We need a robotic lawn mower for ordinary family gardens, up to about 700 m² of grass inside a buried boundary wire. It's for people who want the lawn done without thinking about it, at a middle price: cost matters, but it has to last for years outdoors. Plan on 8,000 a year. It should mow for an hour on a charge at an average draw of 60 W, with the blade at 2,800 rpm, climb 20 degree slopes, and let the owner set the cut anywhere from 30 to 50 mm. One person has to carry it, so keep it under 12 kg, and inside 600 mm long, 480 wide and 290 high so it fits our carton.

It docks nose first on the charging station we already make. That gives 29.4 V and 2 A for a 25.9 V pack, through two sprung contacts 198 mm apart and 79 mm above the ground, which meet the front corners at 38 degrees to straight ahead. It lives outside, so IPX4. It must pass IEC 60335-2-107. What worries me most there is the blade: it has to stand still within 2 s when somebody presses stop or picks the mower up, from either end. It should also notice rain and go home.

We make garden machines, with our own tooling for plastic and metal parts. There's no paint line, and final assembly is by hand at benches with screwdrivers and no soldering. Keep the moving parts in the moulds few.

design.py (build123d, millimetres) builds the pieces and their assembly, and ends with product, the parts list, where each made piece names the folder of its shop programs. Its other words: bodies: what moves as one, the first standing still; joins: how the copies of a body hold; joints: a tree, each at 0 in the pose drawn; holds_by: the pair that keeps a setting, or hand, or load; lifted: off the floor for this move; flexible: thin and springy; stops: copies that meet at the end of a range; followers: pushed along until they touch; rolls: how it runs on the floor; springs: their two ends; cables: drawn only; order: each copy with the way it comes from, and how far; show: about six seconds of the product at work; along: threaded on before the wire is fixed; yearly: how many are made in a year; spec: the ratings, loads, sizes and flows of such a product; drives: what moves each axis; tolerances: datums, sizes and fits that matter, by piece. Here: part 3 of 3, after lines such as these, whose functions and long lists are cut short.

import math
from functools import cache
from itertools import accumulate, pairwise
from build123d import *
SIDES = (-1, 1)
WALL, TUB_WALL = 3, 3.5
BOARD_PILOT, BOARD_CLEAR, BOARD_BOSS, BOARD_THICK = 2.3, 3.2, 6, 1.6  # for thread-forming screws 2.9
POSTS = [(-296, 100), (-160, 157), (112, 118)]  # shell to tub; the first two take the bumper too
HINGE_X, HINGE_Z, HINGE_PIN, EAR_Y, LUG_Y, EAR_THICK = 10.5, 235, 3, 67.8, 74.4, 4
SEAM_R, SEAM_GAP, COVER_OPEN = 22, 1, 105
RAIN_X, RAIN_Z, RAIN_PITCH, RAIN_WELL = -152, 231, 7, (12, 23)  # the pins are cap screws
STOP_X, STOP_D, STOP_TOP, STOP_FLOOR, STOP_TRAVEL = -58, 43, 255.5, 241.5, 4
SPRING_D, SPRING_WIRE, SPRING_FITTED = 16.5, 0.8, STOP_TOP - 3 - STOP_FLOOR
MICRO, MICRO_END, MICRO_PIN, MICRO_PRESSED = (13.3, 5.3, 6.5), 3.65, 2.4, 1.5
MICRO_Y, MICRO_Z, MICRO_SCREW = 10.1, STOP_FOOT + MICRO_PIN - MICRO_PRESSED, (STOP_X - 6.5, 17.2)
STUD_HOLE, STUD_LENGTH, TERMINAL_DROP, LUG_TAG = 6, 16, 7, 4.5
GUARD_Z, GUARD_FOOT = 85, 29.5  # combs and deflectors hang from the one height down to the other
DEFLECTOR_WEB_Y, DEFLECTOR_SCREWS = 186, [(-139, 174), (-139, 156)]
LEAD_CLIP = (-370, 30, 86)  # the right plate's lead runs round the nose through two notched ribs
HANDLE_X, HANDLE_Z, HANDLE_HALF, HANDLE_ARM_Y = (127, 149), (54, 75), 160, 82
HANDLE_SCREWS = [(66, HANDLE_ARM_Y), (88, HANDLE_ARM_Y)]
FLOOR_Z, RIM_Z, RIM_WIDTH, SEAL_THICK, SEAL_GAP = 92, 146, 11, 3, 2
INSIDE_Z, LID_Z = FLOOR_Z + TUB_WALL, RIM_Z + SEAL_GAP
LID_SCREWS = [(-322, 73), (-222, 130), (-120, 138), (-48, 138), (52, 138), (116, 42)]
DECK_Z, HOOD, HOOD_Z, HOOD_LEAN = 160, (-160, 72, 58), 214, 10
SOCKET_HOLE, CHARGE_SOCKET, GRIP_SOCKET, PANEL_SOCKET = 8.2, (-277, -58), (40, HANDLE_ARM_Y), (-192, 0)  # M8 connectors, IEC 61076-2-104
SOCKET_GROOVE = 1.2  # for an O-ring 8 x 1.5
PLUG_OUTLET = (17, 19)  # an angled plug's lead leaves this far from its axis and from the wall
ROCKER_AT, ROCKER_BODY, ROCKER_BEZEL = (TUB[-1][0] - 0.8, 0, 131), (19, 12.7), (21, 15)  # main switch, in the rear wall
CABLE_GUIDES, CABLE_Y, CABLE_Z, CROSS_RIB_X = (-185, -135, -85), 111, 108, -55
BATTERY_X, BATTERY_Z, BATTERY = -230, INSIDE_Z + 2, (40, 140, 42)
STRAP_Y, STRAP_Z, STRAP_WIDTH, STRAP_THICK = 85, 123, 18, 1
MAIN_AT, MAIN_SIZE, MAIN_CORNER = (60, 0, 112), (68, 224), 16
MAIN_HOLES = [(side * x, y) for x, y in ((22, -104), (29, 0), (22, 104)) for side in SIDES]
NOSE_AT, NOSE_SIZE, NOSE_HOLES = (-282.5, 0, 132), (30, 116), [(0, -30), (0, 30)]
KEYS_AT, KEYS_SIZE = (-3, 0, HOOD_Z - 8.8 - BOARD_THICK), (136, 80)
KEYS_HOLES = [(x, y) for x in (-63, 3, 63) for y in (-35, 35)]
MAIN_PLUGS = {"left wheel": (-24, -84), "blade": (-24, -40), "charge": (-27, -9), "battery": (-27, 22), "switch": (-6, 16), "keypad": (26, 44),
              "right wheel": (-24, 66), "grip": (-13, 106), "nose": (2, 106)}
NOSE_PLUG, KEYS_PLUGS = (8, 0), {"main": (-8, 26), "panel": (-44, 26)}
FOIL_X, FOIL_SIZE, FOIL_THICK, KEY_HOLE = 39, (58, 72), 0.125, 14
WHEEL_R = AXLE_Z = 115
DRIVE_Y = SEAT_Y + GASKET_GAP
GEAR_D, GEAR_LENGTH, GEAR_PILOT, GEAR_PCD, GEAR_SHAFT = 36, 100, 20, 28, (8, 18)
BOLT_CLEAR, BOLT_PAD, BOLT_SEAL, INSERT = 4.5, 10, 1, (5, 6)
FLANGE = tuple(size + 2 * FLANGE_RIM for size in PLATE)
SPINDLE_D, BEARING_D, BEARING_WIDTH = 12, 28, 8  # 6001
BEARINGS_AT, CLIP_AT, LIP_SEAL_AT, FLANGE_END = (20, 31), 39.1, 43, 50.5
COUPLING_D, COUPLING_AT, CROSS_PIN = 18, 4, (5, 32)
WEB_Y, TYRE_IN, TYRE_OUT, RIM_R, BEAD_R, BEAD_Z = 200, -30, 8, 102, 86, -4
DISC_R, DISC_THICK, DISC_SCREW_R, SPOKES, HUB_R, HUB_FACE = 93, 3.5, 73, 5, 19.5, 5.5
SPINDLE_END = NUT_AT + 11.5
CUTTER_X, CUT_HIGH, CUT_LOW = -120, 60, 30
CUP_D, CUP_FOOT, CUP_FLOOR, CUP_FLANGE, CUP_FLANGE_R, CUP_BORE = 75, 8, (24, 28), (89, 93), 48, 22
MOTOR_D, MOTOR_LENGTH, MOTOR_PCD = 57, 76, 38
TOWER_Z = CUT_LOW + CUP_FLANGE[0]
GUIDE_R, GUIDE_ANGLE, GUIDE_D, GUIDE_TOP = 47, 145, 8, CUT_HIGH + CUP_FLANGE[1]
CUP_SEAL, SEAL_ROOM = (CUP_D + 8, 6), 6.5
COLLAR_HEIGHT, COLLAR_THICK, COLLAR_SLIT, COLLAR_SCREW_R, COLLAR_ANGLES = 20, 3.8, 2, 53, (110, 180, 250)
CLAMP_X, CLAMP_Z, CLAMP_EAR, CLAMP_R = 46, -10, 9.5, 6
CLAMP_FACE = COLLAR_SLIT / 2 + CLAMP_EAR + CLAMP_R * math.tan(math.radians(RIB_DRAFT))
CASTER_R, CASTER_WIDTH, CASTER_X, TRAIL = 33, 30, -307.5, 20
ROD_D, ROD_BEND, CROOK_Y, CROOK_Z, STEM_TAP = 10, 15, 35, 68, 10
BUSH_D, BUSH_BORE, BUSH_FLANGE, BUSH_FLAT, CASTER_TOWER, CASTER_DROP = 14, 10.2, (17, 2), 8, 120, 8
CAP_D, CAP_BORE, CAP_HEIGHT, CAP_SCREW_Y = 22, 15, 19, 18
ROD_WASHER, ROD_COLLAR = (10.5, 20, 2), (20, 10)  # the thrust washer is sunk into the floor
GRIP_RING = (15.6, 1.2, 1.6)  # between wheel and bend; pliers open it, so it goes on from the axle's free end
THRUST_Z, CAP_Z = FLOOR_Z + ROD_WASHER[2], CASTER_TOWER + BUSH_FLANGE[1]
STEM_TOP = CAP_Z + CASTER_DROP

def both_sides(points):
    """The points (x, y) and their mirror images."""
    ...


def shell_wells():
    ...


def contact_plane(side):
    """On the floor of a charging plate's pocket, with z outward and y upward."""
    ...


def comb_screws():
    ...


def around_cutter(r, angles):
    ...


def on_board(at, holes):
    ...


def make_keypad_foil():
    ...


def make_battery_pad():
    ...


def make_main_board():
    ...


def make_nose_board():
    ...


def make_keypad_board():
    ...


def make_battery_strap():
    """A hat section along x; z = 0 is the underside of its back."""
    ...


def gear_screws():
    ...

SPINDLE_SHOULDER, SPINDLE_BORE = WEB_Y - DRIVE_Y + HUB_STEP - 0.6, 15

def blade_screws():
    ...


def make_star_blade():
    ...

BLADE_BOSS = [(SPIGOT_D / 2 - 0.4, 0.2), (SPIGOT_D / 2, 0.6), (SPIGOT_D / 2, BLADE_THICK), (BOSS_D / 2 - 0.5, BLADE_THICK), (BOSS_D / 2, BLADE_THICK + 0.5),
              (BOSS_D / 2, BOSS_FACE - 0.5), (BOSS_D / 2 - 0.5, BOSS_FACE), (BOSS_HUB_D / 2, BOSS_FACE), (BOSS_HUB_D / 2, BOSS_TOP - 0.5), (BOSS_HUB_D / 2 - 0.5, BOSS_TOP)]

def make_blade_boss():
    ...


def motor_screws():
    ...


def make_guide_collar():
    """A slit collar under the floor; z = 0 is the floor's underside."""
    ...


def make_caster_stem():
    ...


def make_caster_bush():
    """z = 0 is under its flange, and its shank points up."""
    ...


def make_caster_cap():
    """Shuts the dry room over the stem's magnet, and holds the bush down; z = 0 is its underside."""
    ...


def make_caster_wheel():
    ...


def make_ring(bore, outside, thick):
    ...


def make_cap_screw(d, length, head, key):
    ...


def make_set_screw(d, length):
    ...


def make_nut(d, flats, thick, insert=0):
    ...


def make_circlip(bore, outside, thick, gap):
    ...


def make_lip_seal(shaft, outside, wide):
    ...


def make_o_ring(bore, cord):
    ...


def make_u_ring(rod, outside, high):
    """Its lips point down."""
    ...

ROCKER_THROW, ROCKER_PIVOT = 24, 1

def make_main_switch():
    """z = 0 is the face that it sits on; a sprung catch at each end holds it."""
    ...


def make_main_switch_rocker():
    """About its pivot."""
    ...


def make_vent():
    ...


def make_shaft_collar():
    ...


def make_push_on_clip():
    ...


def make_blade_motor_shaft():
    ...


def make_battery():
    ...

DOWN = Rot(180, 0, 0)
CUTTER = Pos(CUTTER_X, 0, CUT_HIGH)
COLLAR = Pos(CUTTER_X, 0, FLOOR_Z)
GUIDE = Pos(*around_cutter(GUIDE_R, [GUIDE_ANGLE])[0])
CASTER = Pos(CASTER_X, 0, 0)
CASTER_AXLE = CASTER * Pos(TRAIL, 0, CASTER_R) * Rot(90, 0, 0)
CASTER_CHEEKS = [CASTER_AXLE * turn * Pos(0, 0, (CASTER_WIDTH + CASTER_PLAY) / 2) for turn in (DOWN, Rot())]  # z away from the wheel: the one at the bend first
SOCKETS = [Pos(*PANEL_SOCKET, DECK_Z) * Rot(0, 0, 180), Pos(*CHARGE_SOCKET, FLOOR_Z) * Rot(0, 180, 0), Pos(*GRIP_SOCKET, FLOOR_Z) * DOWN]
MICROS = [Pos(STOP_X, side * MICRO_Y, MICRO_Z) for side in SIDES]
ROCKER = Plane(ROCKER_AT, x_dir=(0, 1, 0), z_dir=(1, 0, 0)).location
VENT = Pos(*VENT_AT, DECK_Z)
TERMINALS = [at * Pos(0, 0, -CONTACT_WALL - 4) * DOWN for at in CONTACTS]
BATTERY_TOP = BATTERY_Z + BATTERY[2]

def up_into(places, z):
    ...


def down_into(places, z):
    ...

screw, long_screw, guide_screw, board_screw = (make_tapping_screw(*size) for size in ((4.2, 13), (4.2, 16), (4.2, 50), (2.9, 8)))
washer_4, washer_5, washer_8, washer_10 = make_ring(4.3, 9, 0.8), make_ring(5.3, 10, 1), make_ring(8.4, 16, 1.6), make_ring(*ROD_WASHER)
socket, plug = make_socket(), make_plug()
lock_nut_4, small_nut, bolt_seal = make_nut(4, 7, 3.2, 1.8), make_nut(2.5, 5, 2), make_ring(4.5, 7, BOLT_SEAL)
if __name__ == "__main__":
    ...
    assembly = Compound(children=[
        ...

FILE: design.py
        CUTTER * make_blade_motor_shaft(),  # Blade motor shaft-1
        *[CUTTER * at * bolt_seal for at in up_into(motor_screws(), CUP_FLOOR[0])],  # Motor screw seal
        *[CUTTER * at * make_cap_screw(4, 10, 7, 3) for at in up_into(motor_screws(), CUP_FLOOR[0] - BOLT_SEAL)],  # Blade motor screw, thread lock
        CUTTER * Pos(0, 0, CUP_FLOOR[1] - 3) * DOWN * make_lip_seal(10, CUP_BORE, 7),  # Blade seal-1
        CUTTER * make_blade_boss(),  # Blade boss-1
        CUTTER * Pos(0, 0, BLADE_BOSS[0][1]) * DOWN * make_ring(4.3, 14, 3),  # Boss washer-1
        CUTTER * Pos(0, 0, BLADE_BOSS[0][1] - 3) * DOWN * make_cap_screw(4, 12, 7, 3),  # Boss screw, thread lock-1
        CUTTER * make_star_blade(),  # Star blade-1
        *[CUTTER * at * washer_5 for at in up_into(blade_screws(), 0)],  # Blade washer
        *[CUTTER * at * make_cap_screw(5, 10, 8.5, 4) for at in up_into(blade_screws(), -1)],  # Blade screw, thread lock
        COLLAR * make_u_ring(CUP_D, *CUP_SEAL),  # Cup seal-1
        COLLAR * make_guide_collar(),  # Guide collar-1
        COLLAR * Pos(CLAMP_X, -CLAMP_FACE, CLAMP_Z) * Rot(90, 0, 0) * washer_5,  # Height lock washer-1
        COLLAR * Pos(CLAMP_X, -CLAMP_FACE - 1, CLAMP_Z) * Rot(90, 0, 0) * make_cap_screw(5, 30, 8.5, 4),  # Height lock screw-1
        COLLAR * Pos(CLAMP_X, CLAMP_FACE, CLAMP_Z) * Rot(-90, 0, 0) * make_nut(5, 8, 4.7, 1.5),  # Height lock nut-1
        GUIDE * Pos(0, 0, TOWER_Z) * make_ring(4.5, GUIDE_D, GUIDE_TOP - TOWER_Z),  # Guide sleeve-1
        GUIDE * Pos(0, 0, GUIDE_TOP) * make_ring(4.3, 16, 1.5),  # Guide washer-1
        GUIDE * Pos(0, 0, GUIDE_TOP + 1.5) * guide_screw,  # Guide screw-1
        CASTER * Pos(0, 0, CASTER_TOWER) * DOWN * make_caster_bush(),  # Caster bush-1
        CASTER * Pos(0, 0, (CASTER_TOWER + CAP_Z) / 2) * make_o_ring(BUSH_FLANGE[0], 2.5),  # Cap O-ring-1
        CASTER * Pos(0, 0, CAP_Z) * make_caster_cap(),  # Caster cap-1
        *[at * screw for at in down_into(both_sides([(CASTER_X, CAP_SCREW_Y)]), CAP_Z + WALL)],  # Caster cap screw
        CASTER * Pos(0, 0, FLOOR_Z) * washer_10,  # Thrust washer-1
        CASTER * make_caster_stem(),  # Caster stem-1
        CASTER * Pos(0, 0, FLOOR_Z - ROD_COLLAR[1]) * make_shaft_collar(),  # Caster collar-1
        CASTER * Pos(0, -ROD_D / 2 - 5, FLOOR_Z - ROD_COLLAR[1] / 2) * Rot(90, 0, 0) * make_set_screw(5, 5),  # Collar set screw, thread lock-1
        CASTER * Pos(0, 0, STEM_TOP) * make_ring(4.3, 12, 1),  # Lift washer-1
        CASTER * Pos(0, 0, STEM_TOP + 1) * make_ring(4.3, 12, 3),  # Lift magnet-1
        CASTER * Pos(0, 0, STEM_TOP + 4) * make_cap_screw(4, 10, 7, 3),  # Lift screw, thread lock-1
        CASTER_AXLE * make_caster_wheel(),  # Caster wheel-1
        *[at * washer_10 for at in CASTER_CHEEKS],  # Caster washer
        CASTER_CHEEKS[0] * Pos(0, 0, ROD_WASHER[2]) * make_circlip(ROD_D - 0.04, *GRIP_RING),  # Caster grip ring-1
        CASTER_CHEEKS[1] * Pos(0, 0, ROD_WASHER[2]) * make_push_on_clip(),  # Caster clip-1
        Pos(BATTERY_X, 0, INSIDE_Z) * make_battery_pad(),  # Battery pad-1
        Pos(BATTERY_X, 0, BATTERY_Z) * make_battery(),  # Battery-1
        Pos(BATTERY_X, 0, BATTERY_TOP) * Rot(0, 0, 90) * make_battery_strap(),  # Battery strap-1
        Pos(MAIN_AT) * make_main_board(),  # Main board-1
        Pos(NOSE_AT) * make_nose_board(),  # Nose board-1
        Pos(KEYS_AT) * make_keypad_board(),  # Keypad board-1
        Pos(FOIL_X, 0, HOOD_Z) * make_keypad_foil(),  # Keypad foil-1
        ROCKER * make_main_switch(),  # Main switch-1
        ROCKER * Pos(0, 0, ROCKER_PIVOT) * Rot(0, -ROCKER_THROW / 2, 0) * make_main_switch_rocker(),  # Main switch rocker-1
        SOCKETS[0] * socket,  # Panel socket-1
        SOCKETS[1] * socket,  # Charge socket-1
        SOCKETS[2] * socket,  # Grip socket-1
        *[at * Pos(0, 0, SOCKET_GROOVE / 2) * make_o_ring(8, 1.5) for at in SOCKETS],  # Socket O-ring
        *[at * Pos(0, 0, -TUB_WALL) * DOWN * make_nut(8, 11, 2.5) for at in SOCKETS],  # Socket nut
        SOCKETS[0] * plug,  # Panel plug-1
        SOCKETS[1] * plug,  # Charge plug-1
        SOCKETS[2] * plug,  # Grip plug-1
        VENT * Pos(0, 0, -TUB_WALL) * DOWN * make_nut(12, 15, 3),  # Gland nut-1
        VENT * make_vent(),  # Vent-1
        *[at * board_screw for at in down_into(on_board(MAIN_AT, MAIN_HOLES), MAIN_AT[2] + BOARD_THICK)],  # Main board screw
        *[at * board_screw for at in down_into(on_board(NOSE_AT, NOSE_HOLES), NOSE_AT[2] + BOARD_THICK)],  # Nose board screw
        *[at * board_screw for at in up_into(on_board(KEYS_AT, KEYS_HOLES), KEYS_AT[2])],  # Keypad board screw
        *[at * screw for at in down_into(both_sides([(BATTERY_X, STRAP_Y)]), STRAP_Z + STRAP_THICK)],  # Strap screw
        *[at * screw for at in down_into(both_sides(LID_SCREWS), LID_Z + WALL)],  # Lid screw
        *[at * screw for at in up_into(around_cutter(COLLAR_SCREW_R, COLLAR_ANGLES), FLOOR_Z - WALL)],  # Collar screw
        *[at * screw for at in up_into(both_sides(HANDLE_SCREWS), FLOOR_Z - WALL)],  # Handle screw
        *[at * screw for at in up_into(both_sides(comb_screws() + DEFLECTOR_SCREWS), GUARD_Z - WALL)],  # Guard screw
        *[Pos(x, y, z - WALL) * DOWN * screw for x, y, z in shell_wells()],  # Bonnet screw
        *[at * long_screw for at in up_into(both_sides(POSTS[:2]), RIM_Z - 2 * WALL) + up_into(both_sides(POSTS[2:]), RIM_Z - WALL)],  # Shell screw
    ])


# ---------------------------------------------------------------- the product

def made(folder, material, finish, **more):
    return {"folder": folder, "material": material, "finish": finish, **more}


def thread(male, d, pitch, start, end):
    return {"male": male, "d": d, "pitch": pitch, "from": list(start), "to": list(end)}


def copies(piece, first, last=None):
    """Piece-1 to Piece-first, or Piece-first to Piece-last."""
    return [f"{piece}-{n}" for n in (range(1, first + 1) if last is None else range(first, last + 1))]


def of_side(piece, k, each=1):
    """The copies on the left (k = 1) or the right (k = 2)."""
    return copies(piece, (k - 1) * each + 1, k * each)


def put(names, way=None, travel=40, **more):
    step = {"put": [names] if isinstance(names, str) else names, **more}
    return {**step, "from": list(way), "travel": travel} if way else step


UP, BELOW = (0, 0, 1), (0, 0, -1)
BLACK, GREY, STEEL = "#1c1c1e plastic", "#55575a plastic", "stainless steel"
BONDED_SEAL = {"bought": "bonded seal M4, 4.5 x 7 x 1, stainless with NBR lip", "finish": STEEL, "material": "stainless steel 304"}
GEARMOTOR = "geared brushless motor 36 mm, 24 V 45 W, 139:1, 57 rpm, 8 N m, with keyed shaft and Hall encoder"
BLADE_MOTOR = "brushless motor 57 mm, 24 V 80 W, 3000 rpm, 0.25 N m, with Hall encoder and two sealed ball bearings"
MICRO_SWITCH = "sealed micro switch IP67, 13.3 x 5.3 x 6.5, 0.75 N, gold contacts 30 V 0.1 A, with leads"
MAIN_SWITCH = "sealed rocker switch IP65, 21 x 15, 30 V DC 10 A, with panel gasket"
CONNECTORS = {"Panel": "6-pin, 30 V 1.5 A", "Charge": "3-pin, 60 V 4 A", "Grip": "4-pin, 30 V 4 A"}  # none fits another's socket


def drive_steps(k):
    out, inward = (0, SIDES[k - 1], 0), (0, -SIDES[k - 1], 0)
    outer, inner = of_side("Bearing outer ring", k, 2), of_side("Bearing inner ring", k, 2)
    # the bearings are pressed on by their inner rings, and into the flange by their outer ones; the gearmotor slides in last
    return [
        {"group": f"spindle {k}", "steps": [
            put(f"Spindle-{k}"), put([outer[0], inner[0]], out, 75), put([f"Inner spacer-{k}", f"Bearing spacer-{k}"], out, 75), put([outer[1], inner[1]], out, 75),
            put(f"Spindle circlip-{k}", out, 60)]},
        {"group": f"gearmotor {k}", "steps": [
            put([f"Wheel gearmotor-{k}", f"Wheel gearmotor shaft-{k}"]), put(f"Motor plate-{k}", out), put(of_side("Gearmotor screw, thread lock", k, 4), out)]},
        {"group": f"drive {k}", "steps": [
            put(f"Bearing flange-{k}"), put(f"@spindle {k}", out, 60), put(f"Bore circlip-{k}", out, 60), put(f"Spindle seal-{k}", out, 60),
            put(f"Cross pin-{k}", (1, 0, 0)), put(f"@gearmotor {k}", inward), put(f"Flange gasket-{k}", inward, 105)]},
        put(of_side("Flange insert", k, 4), out), put(f"@drive {k}", out, 110), put(of_side("Flange bolt seal", k, 4), out),
        put(of_side("Flange bolt, thread lock", k, 4), out)]


def wheel_steps(k):
    out = (0, SIDES[k - 1], 0)
    return [{"group": f"wheel {k}", "steps": [put(f"Wheel body-{k}"), put(f"Tyre-{k}", out, 45), put(f"Wheel disc-{k}", out), put(of_side("Disc screw", k, SPOKES), out)]},
            put(f"@wheel {k}", out, 60), put(f"Wheel washer-{k}", out), put(f"Wheel nut-{k}", out)]


def contact_steps(k):
    out = contact_plane(SIDES[k - 1]).z_dir
    return [{"group": f"contact {k}", "steps": [put(f"Charging plate-{k}"), put(f"Charging stud-{k}", -out)]}, put(f"@contact {k}", out),
            *(put(f"{piece}-{k}", -out, 15) for piece in ("Charging washer", "Stud nut", "Charging terminal", "Charging nut"))]


def wheel_copies(k):
    single = ("Wheel gearmotor shaft", "Spindle", "Inner spacer", "Spindle circlip", "Cross pin", "Wheel body", "Tyre", "Wheel disc", "Wheel washer", "Wheel nut")
    several = of_side("Bearing inner ring", k, 2) + of_side("Disc screw", k, SPOKES)
    return [f"{piece}-{k}" for piece in single] + several


FORWARD, BACK = (-1, 0, 0), (1, 0, 0)


def cable(d, finish, *points):
    """Each point is a place and the way on from it, on the chassis unless a body stands first."""
    return {"d": d, "finish": finish, "through": [[*(p[:-2] or ["chassis"]), list(p[-2]), list(Vector(p[-1]).normalized())] for p in points]}


def into_main(plug):
    x, y = on_board(MAIN_AT, [MAIN_PLUGS[plug]])[0]
    return [((x, y, MAIN_AT[2] + z), BELOW) for z in (16, 2.5)]


def into_keys(plug):
    x, y = on_board(KEYS_AT, [KEYS_PLUGS[plug]])[0]
    return [((x, y, KEYS_AT[2] - z), UP) for z in (12, 1)]


def along_wall(y, up=0):
    """Through the guides on the floor, and over the wheel motor."""
    return [*(((x, y, CABLE_Z + up), BACK) for x in CABLE_GUIDES), ((-28, y, 138 + up), BACK)]


def at_connector(k, *place):
    return (SOCKETS[k] * Pos(*place)).position


def wheel_lead(name, side):
    """It leaves the motor's tail along the axle, so that it goes through the tub's wall ahead of the motor."""
    y, z = side * (DRIVE_Y - GEAR_LENGTH), AXLE_Z + 8
    return cable(5.5, "black rubber", ((0, y + side, z), (0, -side, 0)), ((0, y - side * 20, z + 20), UP), ((12, y + side * 2, z + 42), (0.6, side, -0.1)),
                 ((32, MAIN_PLUGS[name][1] - side * 13, z + 26), (0.4, side, -0.8)), *into_main(name))


def charge_leads():
    """Two cores from the plates to one plug, and the lead from its socket along the left wall."""
    (x, y), (cx, cy, cz), outlet = CHARGE_SOCKET, LEAD_CLIP, at_connector(1, PLUG_OUTLET[0] - 1, 0, PLUG_OUTLET[1])
    round_nose = [((cx + 18, cy + 26, cz - 7), (-1, -0.6, 0.3)), *(((cx, side * cy, cz), (0, -1, 0)) for side in (1, -1)), ((cx + 28, y + 4, cz - 5), (1, -0.2, -0.3))]
    leads = []
    for k, (finish, way) in enumerate((("red plastic", []), ("black plastic", round_nose))):
        start, inward = (TERMINALS[k] * Pos(0, TERMINAL_DROP, 3)).position, -contact_plane(SIDES[k]).z_dir
        leads.append(cable(3, finish, (start, inward), (start + inward * 7, inward), *way, (outlet + Vector(0, 1.5 * SIDES[k], 0), BACK)))
    return [*leads, cable(3, "black plastic", (at_connector(1, 0, 0, -5), UP), ((x + 22, y - 22, 116), (1, -1, 0)), ((BATTERY_X, -STRAP_Y - 12, 116), (1, -0.5, 0)),
                          *along_wall(-CABLE_Y, -1.2)[:3], ((-52, -88, 130), (0.6, 1, 0.5)), ((-14, -42, 140), (1, 1, 0)), ((20, -18, 141), (1, 0.6, 0)), *into_main("charge"))]


def grip_leads():
    """From the strip through the right arm to its plug, and from the socket round the end of the main board."""
    (x, y), end = GRIP_SOCKET, MAIN_SIZE[1] / 2 + 3
    return [cable(3, "black plastic", ((HANDLE_X[0] + 4, y, HANDLE_Z[0] + 9), FORWARD), (at_connector(2, PLUG_OUTLET[0] - 1, 0, PLUG_OUTLET[1]), FORWARD)),
            cable(2, "grey plastic", (at_connector(2, 0, 0, -5), UP), ((x + 5, y + 9, INSIDE_Z + 11), (0.5, 1, 0)), ((x + 7, end - 9, INSIDE_Z + 10), (0, 1, 0)),
                  ((x + 7, end, MAIN_AT[2] + 3), UP), ((x + 19, end + 1, MAIN_AT[2] + 19), (0.4, 0, 1)), ((x + 15, end - 4, MAIN_AT[2] + 27), (-1, -0.7, 0)), *into_main("grip"))]


def panel_leads():
    """Rain pins and stop switches share a 6-core lead, with a loop on the lid that lets the shell be lifted; the lead from its socket follows."""
    (x, y), tag, off = PANEL_SOCKET, Vector(RAIN_X - LUG_TAG, 0, RAIN_Z - 8), Vector(-1, 0, -0.5)
    joint = (tag + off * 16, off)
    loop = [((x - 2, 35, 196), (-0.2, 1, -0.5)), ((x - 35, 78, 168), FORWARD), ((x - 78, 40, 167), (0, -1, 0.2)), ((x - 42, y, DECK_Z + PLUG_OUTLET[1] - 2), BACK)]
    return [cable(5, "grey plastic", joint, *loop, (at_connector(0, PLUG_OUTLET[0] - 1, 0, PLUG_OUTLET[1]), BACK)),
            *(cable(1.2, "grey plastic", (tag + Vector(0, k * RAIN_PITCH, 0), off), joint) for k in (-1, 0, 1)),
            *(cable(2.2, "grey plastic", ((STOP_X + MICRO_END - MICRO[0] + 1, side * MICRO_Y, MICRO_Z + 3), FORWARD), ((STOP_X - 15, side * MICRO_Y, MICRO_Z + 3), FORWARD),
                    ((RAIN_X + 8, side * 3, HOOD_Z + 5), FORWARD), joint) for side in SIDES),
            cable(4, "grey plastic", (at_connector(0, 0, 0, -5), BELOW), ((x + 4, 20, 137), (0.4, 1, 0)), ((x + 22, 46, 141), (1, 0.5, 0.4)), ((-140, 48, 165), (1, 0, 0.7)),
                  ((-68, 33, 175), (1, -0.2, 0)), *into_keys("panel"))]


NOSE_SOCKET = Vector(NOSE_AT) + Vector(*NOSE_PLUG, 2.5)

CABLES = [
    cable(5, "black rubber", ((BATTERY_X + BATTERY[0] / 2 - 1, 58, 122), BACK), ((-188, 80, 118), (0.5, 1, -0.2)), *along_wall(CABLE_Y, 4)[1:3],
          ((-52, 88, 130), (0.6, -1, 0.5)), ((-10, 44, 146), (1, -0.6, 0)), ((14, 28, 147), (1, -0.4, 0)), *into_main("battery")),
    cable(5, "red plastic", ((ROCKER_AT[0] - 16, 0, ROCKER_AT[2]), FORWARD), ((62, -20, 142), (-0.3, -1, 1)), ((54, -16, 168), (-0.2, 1, 0.6)), ((54, 16, 150), BELOW),
          *into_main("switch")),
    wheel_lead("left wheel", -1), wheel_lead("right wheel", 1),
    cable(6.5, "black rubber", ("cutting unit", (CUTTER_X - 12, -14, CUT_HIGH + CUP_FLOOR[1] + MOTOR_LENGTH - 1), UP),
          ("cutting unit", (CUTTER_X + 16, -20, 194), BACK), ((-46, -34, 152), (1, -0.2, 0)), ((10, -42, 151), BACK), *into_main("blade")),
    cable(4, "grey plastic", (NOSE_SOCKET, UP), (NOSE_SOCKET + Vector(0, 0, 4), UP), ((-273, 14, 152), (0.2, 1, 0)), ((-252, 76, 141), (1, 1, -0.5)),
          ((-218, 102, 118), (1, 0.5, -0.6)), *along_wall(CABLE_Y, -1)[:3], ((-62, CABLE_Y, CABLE_Z + 2), (1, 0, 0.4)),
          ((-22, CABLE_Y, 137), (1, 0, 0.3)), ((42, CABLE_Y - 3, 145), BACK), *into_main("nose")),
    cable(4, "grey plastic", *((at, BELOW) for at, _ in into_keys("main")[::-1]), ((10, 8, 175), (1, -0.6, 0)), ((52, 20, 178), (0.6, 1, -0.4)),
          ((78, 42, 143), (0.7, 0.3, -1)), *into_main("keypad")),
    *charge_leads(), *grip_leads(), *panel_leads(),
]

product = {
    "name": "Robotic lawn mower",
    "yearly": 8000,
    "pieces": {
        "Chassis tub": made("chassis_tub", "PA6-GF30", BLACK),
        "Chassis lid": made("chassis_lid", "PA6-GF30", BLACK),
        "Lid gasket": made("lid_gasket", "foam", "black foam"),  # closed-cell EPDM
        "Shell": made("shell", "ASA", "#3d3f43 plastic"),
        "Bonnet": made("bonnet", "ASA", "#151517 plastic"),
        "Top panel": made("top_panel", "ASA", GREY),
        "Keypad cover": made("keypad_cover", "ASA", GREY),
        "Stop button": made("stop_button", "ASA", "#d8261f plastic"),
        "Stop plunger": made("stop_plunger", "acetal (POM)", BLACK),
        "Stop spring": made("stop_spring", "stainless steel 304", STEEL),
        "Bumper": made("bumper", "ASA", BLACK),
        "Charging plate": made("charging_plate", "stainless steel 304", STEEL),
        "Left comb": made("left_comb", "PP-GF30", "#2c2c2e plastic"),
        "Right comb": made("right_comb", "PP-GF30", "#2c2c2e plastic"),
        "Left deflector": made("left_deflector", "ASA", "#2f3033 plastic"),
        "Right deflector": made("right_deflector", "ASA", "#2f3033 plastic"),
        "Rear handle": made("rear_handle", "PA6-GF30", BLACK),
        "Motor plate": made("motor_plate", "galvanised steel DX51D", "zinc steel"),
        "Flange gasket": made("flange_gasket", "rubber EPDM", "black rubber"),
        "Bearing flange": made("bearing_flange", "aluminium A380", "aluminium"),
        "Spindle": made("spindle", "stainless steel 303", STEEL, threads=[thread(True, 8, 1.25, (0, 0, SPINDLE_END), (0, 0, SPINDLE_SHOULDER + 2))]),
        "Wheel body": made("wheel_body", "PP-GF30", "#232325 plastic"),
        "Wheel disc": made("wheel_disc", "ASA", "#262628 plastic"),
        "Tyre": made("tyre", "rubber EPDM", "black rubber"),
        "Motor cup": made("motor_cup", "aluminium A380", "aluminium"),
        "Guide collar": made("guide_collar", "PA6-GF30", BLACK),
        "Blade boss": made("blade_boss", "aluminium 6061-T6", "aluminium"),
        "Star blade": made("star_blade", "stainless steel 420", STEEL),
        "Caster stem": made("caster_stem", "stainless steel 304", STEEL),
        "Caster bush": made("caster_bush", "acetal (POM)", BLACK),
        "Caster cap": made("caster_cap", "PA6-GF30", BLACK),
        "Caster wheel": made("caster_wheel", "PA6", "#262628 plastic"),
        "Battery strap": made("battery_strap", "galvanised steel DX51D", "zinc steel"),
        "Battery pad": made("battery_pad", "foam", "dark grey foam"),
        "Keypad foil": made("keypad_foil", "PET", "clear", flexible=True),
        "Main board": made("main_board", "FR4", "green plastic"),
        "Nose board": made("nose_board", "FR4", "green plastic"),
        "Keypad board": made("keypad_board", "FR4", "green plastic"),
        "Wheel gearmotor": {"bought": GEARMOTOR, "finish": "zinc steel", "grams": 590,
                            "threads": [thread(False, 3, 0.5, (x, y, 0), (x, y, -7)) for x, y in gear_screws()]},
        "Wheel gearmotor shaft": {"bought": GEARMOTOR, "finish": "steel", "grams": 11},
        "Blade motor": {"bought": BLADE_MOTOR, "finish": "blackened steel", "grams": 850,
                        "threads": [thread(False, 4, 0.7, (x, y, 0), (x, y, 8)) for x, y in motor_screws()]},
        "Blade motor shaft": {"bought": BLADE_MOTOR, "finish": "steel", "grams": 21, "threads": [thread(False, 4, 0.7, (0, 0, 1), (0, 0, 11))]},
        "Battery": {"bought": "lithium-ion battery pack 7S 18650, 25.9 V 3.0 Ah, with protection board, thermistor and fuse", "finish": "blue plastic", "grams": 480},
        "Bearing outer ring": {"bought": "ball bearing 6001-2RS", "finish": "steel", "material": "bearing steel 100Cr6", "grams": 15},
        "Bearing inner ring": {"bought": "ball bearing 6001-2RS", "finish": "steel", "material": "bearing steel 100Cr6", "grams": 7},
        "Spindle seal": {"bought": "radial shaft seal 12 x 28 x 7 NBR", "finish": "black rubber", "material": "rubber NBR", "grams": 6},
        "Blade seal": {"bought": "radial shaft seal 10 x 22 x 7 NBR", "finish": "black rubber", "material": "rubber NBR", "grams": 4},
        "Cup seal": {"bought": "U-ring rod seal 75 x 83 x 6 NBR, greased", "finish": "black rubber", "material": "rubber NBR"},
        "Cap O-ring": {"bought": "ORING 17x2.5", "material": "rubber NBR"},
        "Socket O-ring": {"bought": "ORING 8x1.5", "material": "rubber NBR"},
        "Flange bolt seal": BONDED_SEAL, "Motor screw seal": BONDED_SEAL,
        "Thrust washer": {"bought": "NYLON M10"},
        "Catch magnet": {"bought": "MAGNET 8x3", "finish": "nickel"},
        "Hinge pin": {"bought": "grooved pin ISO 8745 3 x 12, A1", "finish": STEEL, "material": "stainless steel 303"},
        "Rain pin lug": {"bought": "toothed solder lug M2.5", "finish": "tin", "material": "phosphor bronze"},
        "Bearing spacer": {"bought": "spacer ring 22 x 28 x 3", "finish": "steel", "material": "spring steel"},
        "Inner spacer": {"bought": "spacer ring 12 x 16 x 3", "finish": "steel", "material": "spring steel"},
        "Flange insert": {"bought": "INSERT M4x6", "finish": "brass"},
        "Bore circlip": {"bought": "circlip DIN 472 28", "finish": "blackened steel", "material": "spring steel", "flexible": True},
        "Spindle circlip": {"bought": "circlip DIN 471 12", "finish": "blackened steel", "material": "spring steel", "flexible": True},
        "Caster clip": {"bought": "push-on retaining clip 10, stainless", "finish": STEEL, "material": "stainless spring steel 301", "flexible": True},
        "Caster grip ring": {"bought": "grip ring 10 x 1.2 for a shaft without groove, stainless", "finish": STEEL, "material": "stainless spring steel 301",
                             "flexible": True},
        "Caster collar": {"bought": "shaft collar DIN 705 A 10, stainless", "finish": STEEL, "material": "stainless steel 303",
                          "threads": [thread(False, 5, 0.8, (0, -10, 5), (0, -5, 5))]},
        "Guide sleeve": {"bought": "spacer 8 x 4.5 x 34, stainless", "finish": STEEL, "material": "stainless steel 304"},
        "Boss washer": {"bought": "thick washer 4.3 x 14 x 3, A2", "finish": STEEL, "material": "stainless steel 304"},
        "Guide washer": {"bought": "washer 4.3 x 16 x 1.5, A2", "finish": STEEL, "material": "stainless steel 304"},
        "Charging stud": {"bought": "weld stud ISO 13918 PT M4x16, A2", "finish": STEEL, "material": "stainless steel 304",
                          "threads": [thread(True, 4, 0.7, (0, 0, -0.8), (0, 0, -STUD_LENGTH))]},
        "Charging terminal": {"bought": "angled ring terminal M4, 1.5 mm2", "finish": "tin", "material": "copper"},
        **{f"{name} socket": {"bought": f"panel connector M8, {pins}, IP67, with wires", "finish": "nickel", "material": "brass C360", "grams": 8,
                              "threads": [thread(True, 8, 0.5, (0, 0, 0), (0, 0, -7.5)), thread(True, 8, 1, (0, 0, 11), (0, 0, 3))]} for name, pins in CONNECTORS.items()},
        **{f"{name} plug": {"bought": f"angled cable plug M8, {pins}, IP67", "finish": BLACK, "material": "PA6", "grams": 7,
                            "threads": [thread(False, 8, 1, (0, 0, 4), (0, 0, 11))]} for name, pins in CONNECTORS.items()},
        "Socket nut": {"bought": "panel nut M8 x 0.5, nickel-plated brass", "finish": "nickel", "material": "brass C360",
                       "threads": [thread(False, 8, 0.5, (0, 0, 0), (0, 0, 2.5))]},
        "Stop switch": {"bought": MICRO_SWITCH, "finish": BLACK, "material": "PBT-GF30", "grams": 0.7},
        "Stop switch pin": {"bought": MICRO_SWITCH, "finish": "white plastic", "material": "acetal (POM)"},
        "Main switch": {"bought": MAIN_SWITCH, "finish": BLACK, "material": "PA6", "grams": 5},
        "Main switch rocker": {"bought": MAIN_SWITCH, "finish": BLACK, "material": "PA6"},
        "Grip strip": {"bought": "pressure-sensitive safety edge 15 x 22 x 300, 15 N, IP67, with 8k2 end resistor and adhesive foot", "finish": "black rubber",
                       "material": "rubber EPDM", "grams": 75},
        "Gland nut": {"bought": "gland lock nut M12 x 1.5, nickel-plated brass", "finish": "nickel", "material": "brass C360",
                      "threads": [thread(False, 12, 1.5, (0, 0, 0), (0, 0, 3))]},
        "Vent": {"bought": "membrane vent M12 x 1.5", "finish": BLACK, "material": "PA6", "threads": [thread(True, 12, 1.5, (0, 0, 0), (0, 0, -8))]},
        "Lift magnet": {"bought": "ring magnet NdFeB N42 12 x 4.3 x 3", "finish": "nickel", "grams": 2.2},  # south pole to its washer
        **{name: {"bought": "washer DIN 9021 M4, A2", "finish": STEEL, "material": "stainless steel 304"} for name in ("Lift washer", "Stop switch washer")},
        **{name: {"bought": size, "finish": STEEL} for size, names in {
            "ISO2338 5x32": ["Cross pin"], "ISO4762 M2.5x16": ["Rain pin"], "ISO4032 M2.5": ["Rain pin nut"], "ISO4032 M4": ["Stud nut"],
            "ISO4762 M3x8": ["Gearmotor screw, thread lock"], "ISO4762 M4x10": ["Blade motor screw, thread lock", "Lift screw, thread lock"],
            "ISO4762 M4x12": ["Boss screw, thread lock"], "ISO4762 M4x16": ["Flange bolt, thread lock"], "ISO4762 M5x10": ["Blade screw, thread lock"],
            "ISO4762 M5x30": ["Height lock screw"], "ISO4026 M5x5": ["Collar set screw, thread lock"],
            "ISO10511 M4": ["Charging nut"], "ISO7040 M5": ["Height lock nut"], "ISO7040 M8": ["Wheel nut"],
            "ISO7089 M4": ["Charging washer"], "ISO7089 M5": ["Blade washer", "Height lock washer"],
            "ISO7089 M8": ["Wheel washer"], "ISO7089 M10": ["Caster washer"], "TAPPING 4.2x16": ["Shell screw"], "TAPPING 4.2x50": ["Guide screw"],
            "TAPPING 4.2x13": ["Stop switch screw", "Disc screw", "Strap screw", "Lid screw", "Collar screw", "Handle screw", "Guard screw", "Bonnet screw",
                               "Caster cap screw"],
            "TAPPING 2.9x9.5": ["Stop screw"], "TAPPING 2.9x8": ["Main board screw", "Nose board screw", "Keypad board screw"]}.items() for name in names},
    },
    "bodies": {
        "chassis": ["Chassis tub-1"],
        "left wheel": wheel_copies(1),
        "right wheel": wheel_copies(2),
        "cutting unit": ["Motor cup-1", "Blade motor-1", "Blade seal-1", *copies("Motor screw seal", 4), *copies("Blade motor screw, thread lock", 4)],
        "blade": ["Blade motor shaft-1", "Blade boss-1", "Boss washer-1", "Boss screw, thread lock-1", "Star blade-1", *copies("Blade washer", 4),
                  *copies("Blade screw, thread lock", 4)],
        "caster": ["Caster stem-1", "Caster collar-1", "Collar set screw, thread lock-1", "Thrust washer-1", "Lift washer-1", "Lift magnet-1",
                   "Lift screw, thread lock-1", "Caster grip ring-1", "Caster clip-1", *copies("Caster washer", 2)],
        "caster wheel": ["Caster wheel-1"],
        "cover": ["Keypad cover-1", *copies("Catch magnet", 3, 4), *copies("Hinge pin", 2)],
        "stop button": ["Stop button-1", "Stop plunger-1", "Stop screw-1"],
        **{f"stop switch {k}": [f"Stop switch pin-{k}"] for k in (1, 2)},
        "rocker": ["Main switch rocker-1"],
    },
    "joins": [
        *([f"Bearing outer ring-{n}", f"Bearing flange-{(n + 1) // 2}", "press"] for n in range(1, 5)),
        *([f"Bearing inner ring-{n}", f"Spindle-{(n + 1) // 2}", "press"] for n in range(1, 5)),
        *([f"{a}-{k}", f"{b}-{k}", how] for k in (1, 2) for a, b, how in (
            ("Spindle seal", "Bearing flange", "press"), ("Cross pin", "Spindle", "press"), ("Charging stud", "Charging plate", "weld"))),
        *([f"Catch magnet-{n}", "Chassis lid-1" if n < 3 else "Keypad cover-1", "glue"] for n in range(1, 5)),
        *([insert, "Chassis tub-1", "press"] for insert in copies("Flange insert", 8)),
        ["Main switch-1", "Chassis tub-1", "snap"], ["Grip strip-1", "Rear handle-1", "glue"],
        *([f"Hinge pin-{k}", "Keypad cover-1", "press"] for k in (1, 2)),
        ["Blade seal-1", "Motor cup-1", "press"], ["Keypad foil-1", "Chassis lid-1", "glue"],
        *([ring, "Caster stem-1", "clamp"] for ring in ("Caster grip ring-1", "Caster clip-1")), ["Battery pad-1", "Chassis tub-1", "glue"],
    ],
    "joints": [
        *({"name": f"{name} wheel", "type": "hinge", "on": "chassis", "moves": f"{name} wheel", "at": [0, side * WEB_Y, AXLE_Z], "axis": [0, -1, 0]}
          for name, side in zip(("left", "right"), SIDES)),
        {"name": "cutting height", "type": "slide", "on": "chassis", "moves": "cutting unit", "at": [CUTTER_X, 0, FLOOR_Z], "axis": UP,
         "range": [CUT_LOW - CUT_HIGH, 0], "holds_by": ["Guide collar-1", "Motor cup-1"]},  # the lock screw is first loosened with a key
        {"name": "blade", "type": "hinge", "on": "cutting unit", "moves": "blade", "at": [CUTTER_X, 0, CUT_HIGH + CUP_FLOOR[1]], "axis": UP},
        {"name": "caster", "type": "turn-slide", "on": "chassis", "moves": "caster", "at": [CASTER_X, 0, FLOOR_Z], "axis": UP,
         "range": [-CASTER_DROP, 0], "lifted": True, "holds_by": "load"},
        {"name": "caster wheel", "type": "hinge", "on": "caster", "moves": "caster wheel", "at": [CASTER_X + TRAIL, 0, CASTER_R], "axis": [0, -1, 0]},
        {"name": "keypad cover", "type": "hinge", "on": "chassis", "moves": "cover", "at": [HINGE_X, 0, HINGE_Z], "axis": [0, -1, 0],
         "range": [0, COVER_OPEN], "holds_by": "hand"},  # the magnets keep it shut, and its weight keeps it open past centre
        {"name": "stop button", "type": "slide", "on": "chassis", "moves": "stop button", "at": [STOP_X, 0, STOP_FLOOR], "axis": BELOW, "range": [0, STOP_TRAVEL]},
        *({"name": f"stop switch {k}", "type": "slide", "on": "chassis", "moves": f"stop switch {k}", "at": list(at.position), "axis": BELOW,
           "range": [0, MICRO_PRESSED]} for k, at in enumerate(MICROS, 1)),
        {"name": "main switch", "type": "hinge", "on": "chassis", "moves": "rocker", "at": list((ROCKER * Pos(0, 0, ROCKER_PIVOT)).position), "axis": UP,
         "range": [0, ROCKER_THROW], "holds_by": ["Main switch-1", "Main switch rocker-1"]},
    ],
    "stops": [
        {"joint": "cutting height", "at": 0, "between": ["Motor cup-1", "Guide washer-1"]},
        {"joint": "cutting height", "at": CUT_LOW - CUT_HIGH, "between": ["Motor cup-1", "Chassis tub-1"]},
        {"joint": "caster.slide", "at": 0, "between": ["Thrust washer-1", "Chassis tub-1"]},
        {"joint": "caster.slide", "at": -CASTER_DROP, "between": ["Lift washer-1", "Caster bush-1"]},
        {"joint": "keypad cover", "at": 0, "between": ["Keypad cover-1", "Bonnet-1"]},
        {"joint": "keypad cover", "at": COVER_OPEN, "between": ["Keypad cover-1", "Top panel-1"]},
        {"joint": "stop button", "at": 0, "between": ["Stop plunger-1", "Top panel-1"]},
        {"joint": "stop button", "at": STOP_TRAVEL, "between": ["Stop button-1", "Top panel-1"]},
    ],
    "followers": [{"joint": f"stop switch {k}", "between": [f"Stop switch pin-{k}", "Stop plunger-1"], "toward": 1} for k in (1, 2)],
    "springs": [{"copy": "Stop spring-1", "from": ["chassis", [STOP_X, 0, STOP_FLOOR]], "to": ["stop button", [STOP_X, 0, STOP_FLOOR + SPRING_FITTED]]}],
    "drives": [
        *({"joint": f"{name} wheel", "by": [f"Wheel gearmotor-{k}", f"Wheel gearmotor shaft-{k}"], "rated": 4, "peak": 7, "speed": 250}
          for k, name in ((1, "left"), (2, "right"))),
        {"joint": "blade", "by": ["Blade motor-1", "Blade motor shaft-1"], "rated": 0.25, "peak": 0.44, "speed": 16800},
    ],
    "rolls": {"along": [-1, 0, 0], "wheels": [["left wheel", "Tyre-1"], ["right wheel", "Tyre-2"], ["caster wheel", "Caster wheel-1"]]},
    # Rails: 25.9 V (29.4 V full) from the battery, by a 3-core lead with its thermistor, through a 10 A fuse and the main switch; behind that a MOSFET
    # feeds the motor rail, and two step-down converters give 12 V, 0.6 A for the drivers, which feed the Hall encoders with 6.25 V, and 3.3 V, 0.6 A for
    # controller and sensors. The charging plates bring 29.4 V, 2 A along the left wall, through a diode that keeps them dead, a shunt, and a MOSFET that
    # the controller opens when the pack is full, cold or hot. Each wheel motor (3.3 A peak) and the blade motor (6.7 A peak) has a driver with six
    # MOSFETs, its own enable and brake, a current amplifier, and one 8-core lead for windings and encoder. The boundary coils and two lift sensors sit on
    # the nose board (8 cores along the right wall); keys, lamps and the stop latch on the keypad board (10 cores, with a loop), which also takes the rain
    # pins and the two stop switches (6 cores). The grip strip has 2 cores to the main board.
    # Stop: one switch goes to the controller. The other clears a latch, which cuts the motor rail and brakes all drivers until the start key is pressed.
    # Lift: one sensor goes to the controller. The other, the grip strip and the stop clear a second latch, which brakes the blade; the wheels can back off.
    # A broken lead counts as a stop or a lift. The shell is fast on the tub: an inertial sensor feels knocks and tilt, and the wheels' current a soft
    # obstacle. The controller switches the 12 V off while it sleeps.
    "cables": CABLES,
    # Each lead comes ready-made with its plug. Those inside are plugged in before the lid is shut, with the main switch off.
    "order": [
        put("Chassis tub-1"), put("Caster bush-1", UP),
        *({"group": f"socket {k}", "steps": [put(f"{name} socket-1"), put(f"Socket O-ring-{k}", BELOW if k == 1 else UP)]} for k, name in enumerate(CONNECTORS, 1)),
        put("@socket 2", BELOW), put("@socket 3", BELOW), put(copies("Socket nut", 2, 3), UP),
        *drive_steps(1), *drive_steps(2),
        {"group": "cutting unit", "steps": [
            put("Motor cup-1"), put(["Blade motor-1", "Blade motor shaft-1"], UP, 100), put(copies("Motor screw seal", 4), BELOW),
            put(copies("Blade motor screw, thread lock", 4), BELOW), put("Blade seal-1", BELOW), put("Blade boss-1", BELOW),
            put("Boss washer-1", BELOW), put("Boss screw, thread lock-1", BELOW)]},
        put("@cutting unit", UP, 100), put("Guide sleeve-1", UP, 50), put("Guide washer-1", UP), put("Guide screw-1", UP, 60), put("Cup seal-1", BELOW, 45),
        {"group": "height lock", "steps": [
            put("Guide collar-1"), put("Height lock nut-1", (0, 1, 0)), put("Height lock washer-1", (0, -1, 0)), put("Height lock screw-1", (0, -1, 0))]},
        put("@height lock", BELOW, 45), put(copies("Collar screw", 3), BELOW),
        {"group": "caster", "steps": [
            put("Caster stem-1"), *(put(name, (0, -1, 0), 45) for name in ("Caster grip ring-1", "Caster washer-1", "Caster wheel-1", "Caster washer-2", "Caster clip-1")),
            put("Caster collar-1", UP, 50), put("Collar set screw, thread lock-1", (0, -1, 0)), put("Thrust washer-1", UP)]},
        put("@caster", BELOW, 55), put("Lift washer-1", UP), put("Lift magnet-1", UP), put("Lift screw, thread lock-1", UP),
        put("Cap O-ring-1", UP), put("Caster cap-1", UP), put(copies("Caster cap screw", 2), UP),
        put("Nose board-1", UP), put(copies("Nose board screw", 2), UP), put("Main board-1", UP), put(copies("Main board screw", 6), UP),
        put(["Main switch-1", "Main switch rocker-1"], BACK),
        put("Battery pad-1", UP, 60), put("Battery-1", UP, 60), put("Battery strap-1", UP), put(copies("Strap screw", 2), UP),
        {"group": "lid", "steps": [put("Chassis lid-1"), put("Keypad board-1", BELOW, 70), put(copies("Keypad board screw", 6), BELOW), put("Keypad foil-1", UP),
                                   put("@socket 1", UP), put(["Vent-1", *copies("Catch magnet", 2)], UP), put(["Socket nut-1", "Gland nut-1"], BELOW)]},
        put("Lid gasket-1", UP), put("@lid", UP), put(copies("Lid screw", 12), UP),
        {"group": "bumper", "steps": [put("Bumper-1"), *contact_steps(1), *contact_steps(2)]},
        *({"group": f"rain pin {n}", "steps": [put(f"Rain pin-{n}"), put(f"Rain pin nut-{n}", BELOW)]} for n in (1, 2, 3)),
        {"group": "top panel", "steps": [
            put("Top panel-1"), *(put(f"@rain pin {n}", UP) for n in (1, 2, 3)), put(copies("Rain pin lug", 3), BELOW), put(copies("Rain pin nut", 4, 6), BELOW),
            *(put([f"Stop switch-{k}", f"Stop switch pin-{k}"], BELOW) for k in (1, 2)),
            put(copies("Stop switch washer", 2), BELOW), put(copies("Stop switch screw", 2), BELOW),
            put("Stop plunger-1", BELOW), put("Stop spring-1", UP), put("Stop button-1", UP), put("Stop screw-1", BELOW)]},
        {"group": "cover", "steps": [put("Keypad cover-1"), put(copies("Catch magnet", 3, 4), BELOW)]},
        {"group": "bonnet", "steps": [put("Bonnet-1"), put("@cover", UP), put("Hinge pin-1", (0, 1, 0), 15), put("Hinge pin-2", (0, -1, 0), 15)]},
        {"group": "shell", "steps": [put("Shell-1"), put("@bonnet", UP, 150), put("@top panel", UP), put(copies("Bonnet screw", 14), BELOW)]},
        put("Panel plug-1", UP), put("@shell", UP, 140), put(copies("Shell screw", 5, 6), BELOW), put("@bumper", BELOW, 150), put(copies("Shell screw", 4), BELOW, 60),
        put(["Left comb-1", "Right comb-1"], BELOW, 60), put(["Left deflector-1", "Right deflector-1"], BELOW, 60), put(copies("Guard screw", 8), BELOW),
        {"group": "handle", "steps": [put("Rear handle-1"), put("Grip strip-1", BELOW)]},
        put("@handle", BELOW), put(copies("Handle screw", 4), BELOW), put(["Charge plug-1", "Grip plug-1"], BELOW),
        *wheel_steps(1), *wheel_steps(2),
        put("Star blade-1", BELOW), put(copies("Blade washer", 4), BELOW), put(copies("Blade screw, thread lock", 4), BELOW),
    ],
    "show": [
        {"move": {"cutting height": -25, "keypad cover": 80}, "seconds": 1},
        {"move": {"keypad cover": 0, "blade": 720}, "seconds": 0.8},
        {"move": {"roll": 600, "blade": 5400}, "seconds": 2, "steady": True},
        {"move": {"roll": 300, "caster.turn": 180, "blade": 8280}, "seconds": 1.2},
        {"move": {"stop button": STOP_TRAVEL, "blade": 8640}, "seconds": 0.5},
        {"move": {"stop button": 0}, "seconds": 0.5},
    ],
    "tolerances": {
        "Bearing flange": {"general": "ISO 2768-mK", "datums": [[0, FLANGE[1] / 2 - 1, 0], [BEARING_D / 2, 0, BEARINGS_AT[0] + 4]],
                           "features": [{"at": [BEARING_D / 2, 0, BEARINGS_AT[0] + 4], "size": "JS7", "ra": 1.6}]},
        "Spindle": {"general": "ISO 2768-mK", "datums": [[SPINDLE_D / 2 + 1, 0, BEARINGS_AT[0]], [SPINDLE_D / 2, 0, BEARINGS_AT[0] + 4]],
                    "features": [{"at": [SPINDLE_D / 2, 0, BEARINGS_AT[0] + 4], "size": [0, 0.012], "ra": 0.8},
                                 {"at": [0, -GEAR_SHAFT[0] / 2, COUPLING_AT + 8], "size": "H7", "position": 0.04}]},
    },
    "spec": {"grams": 10000, "volts": 25.9, "watts": 60, "run_hours": 1, "ip": 4, "use": "outdoor", "rpm": 2800, "size": [537, None, 252]},
}
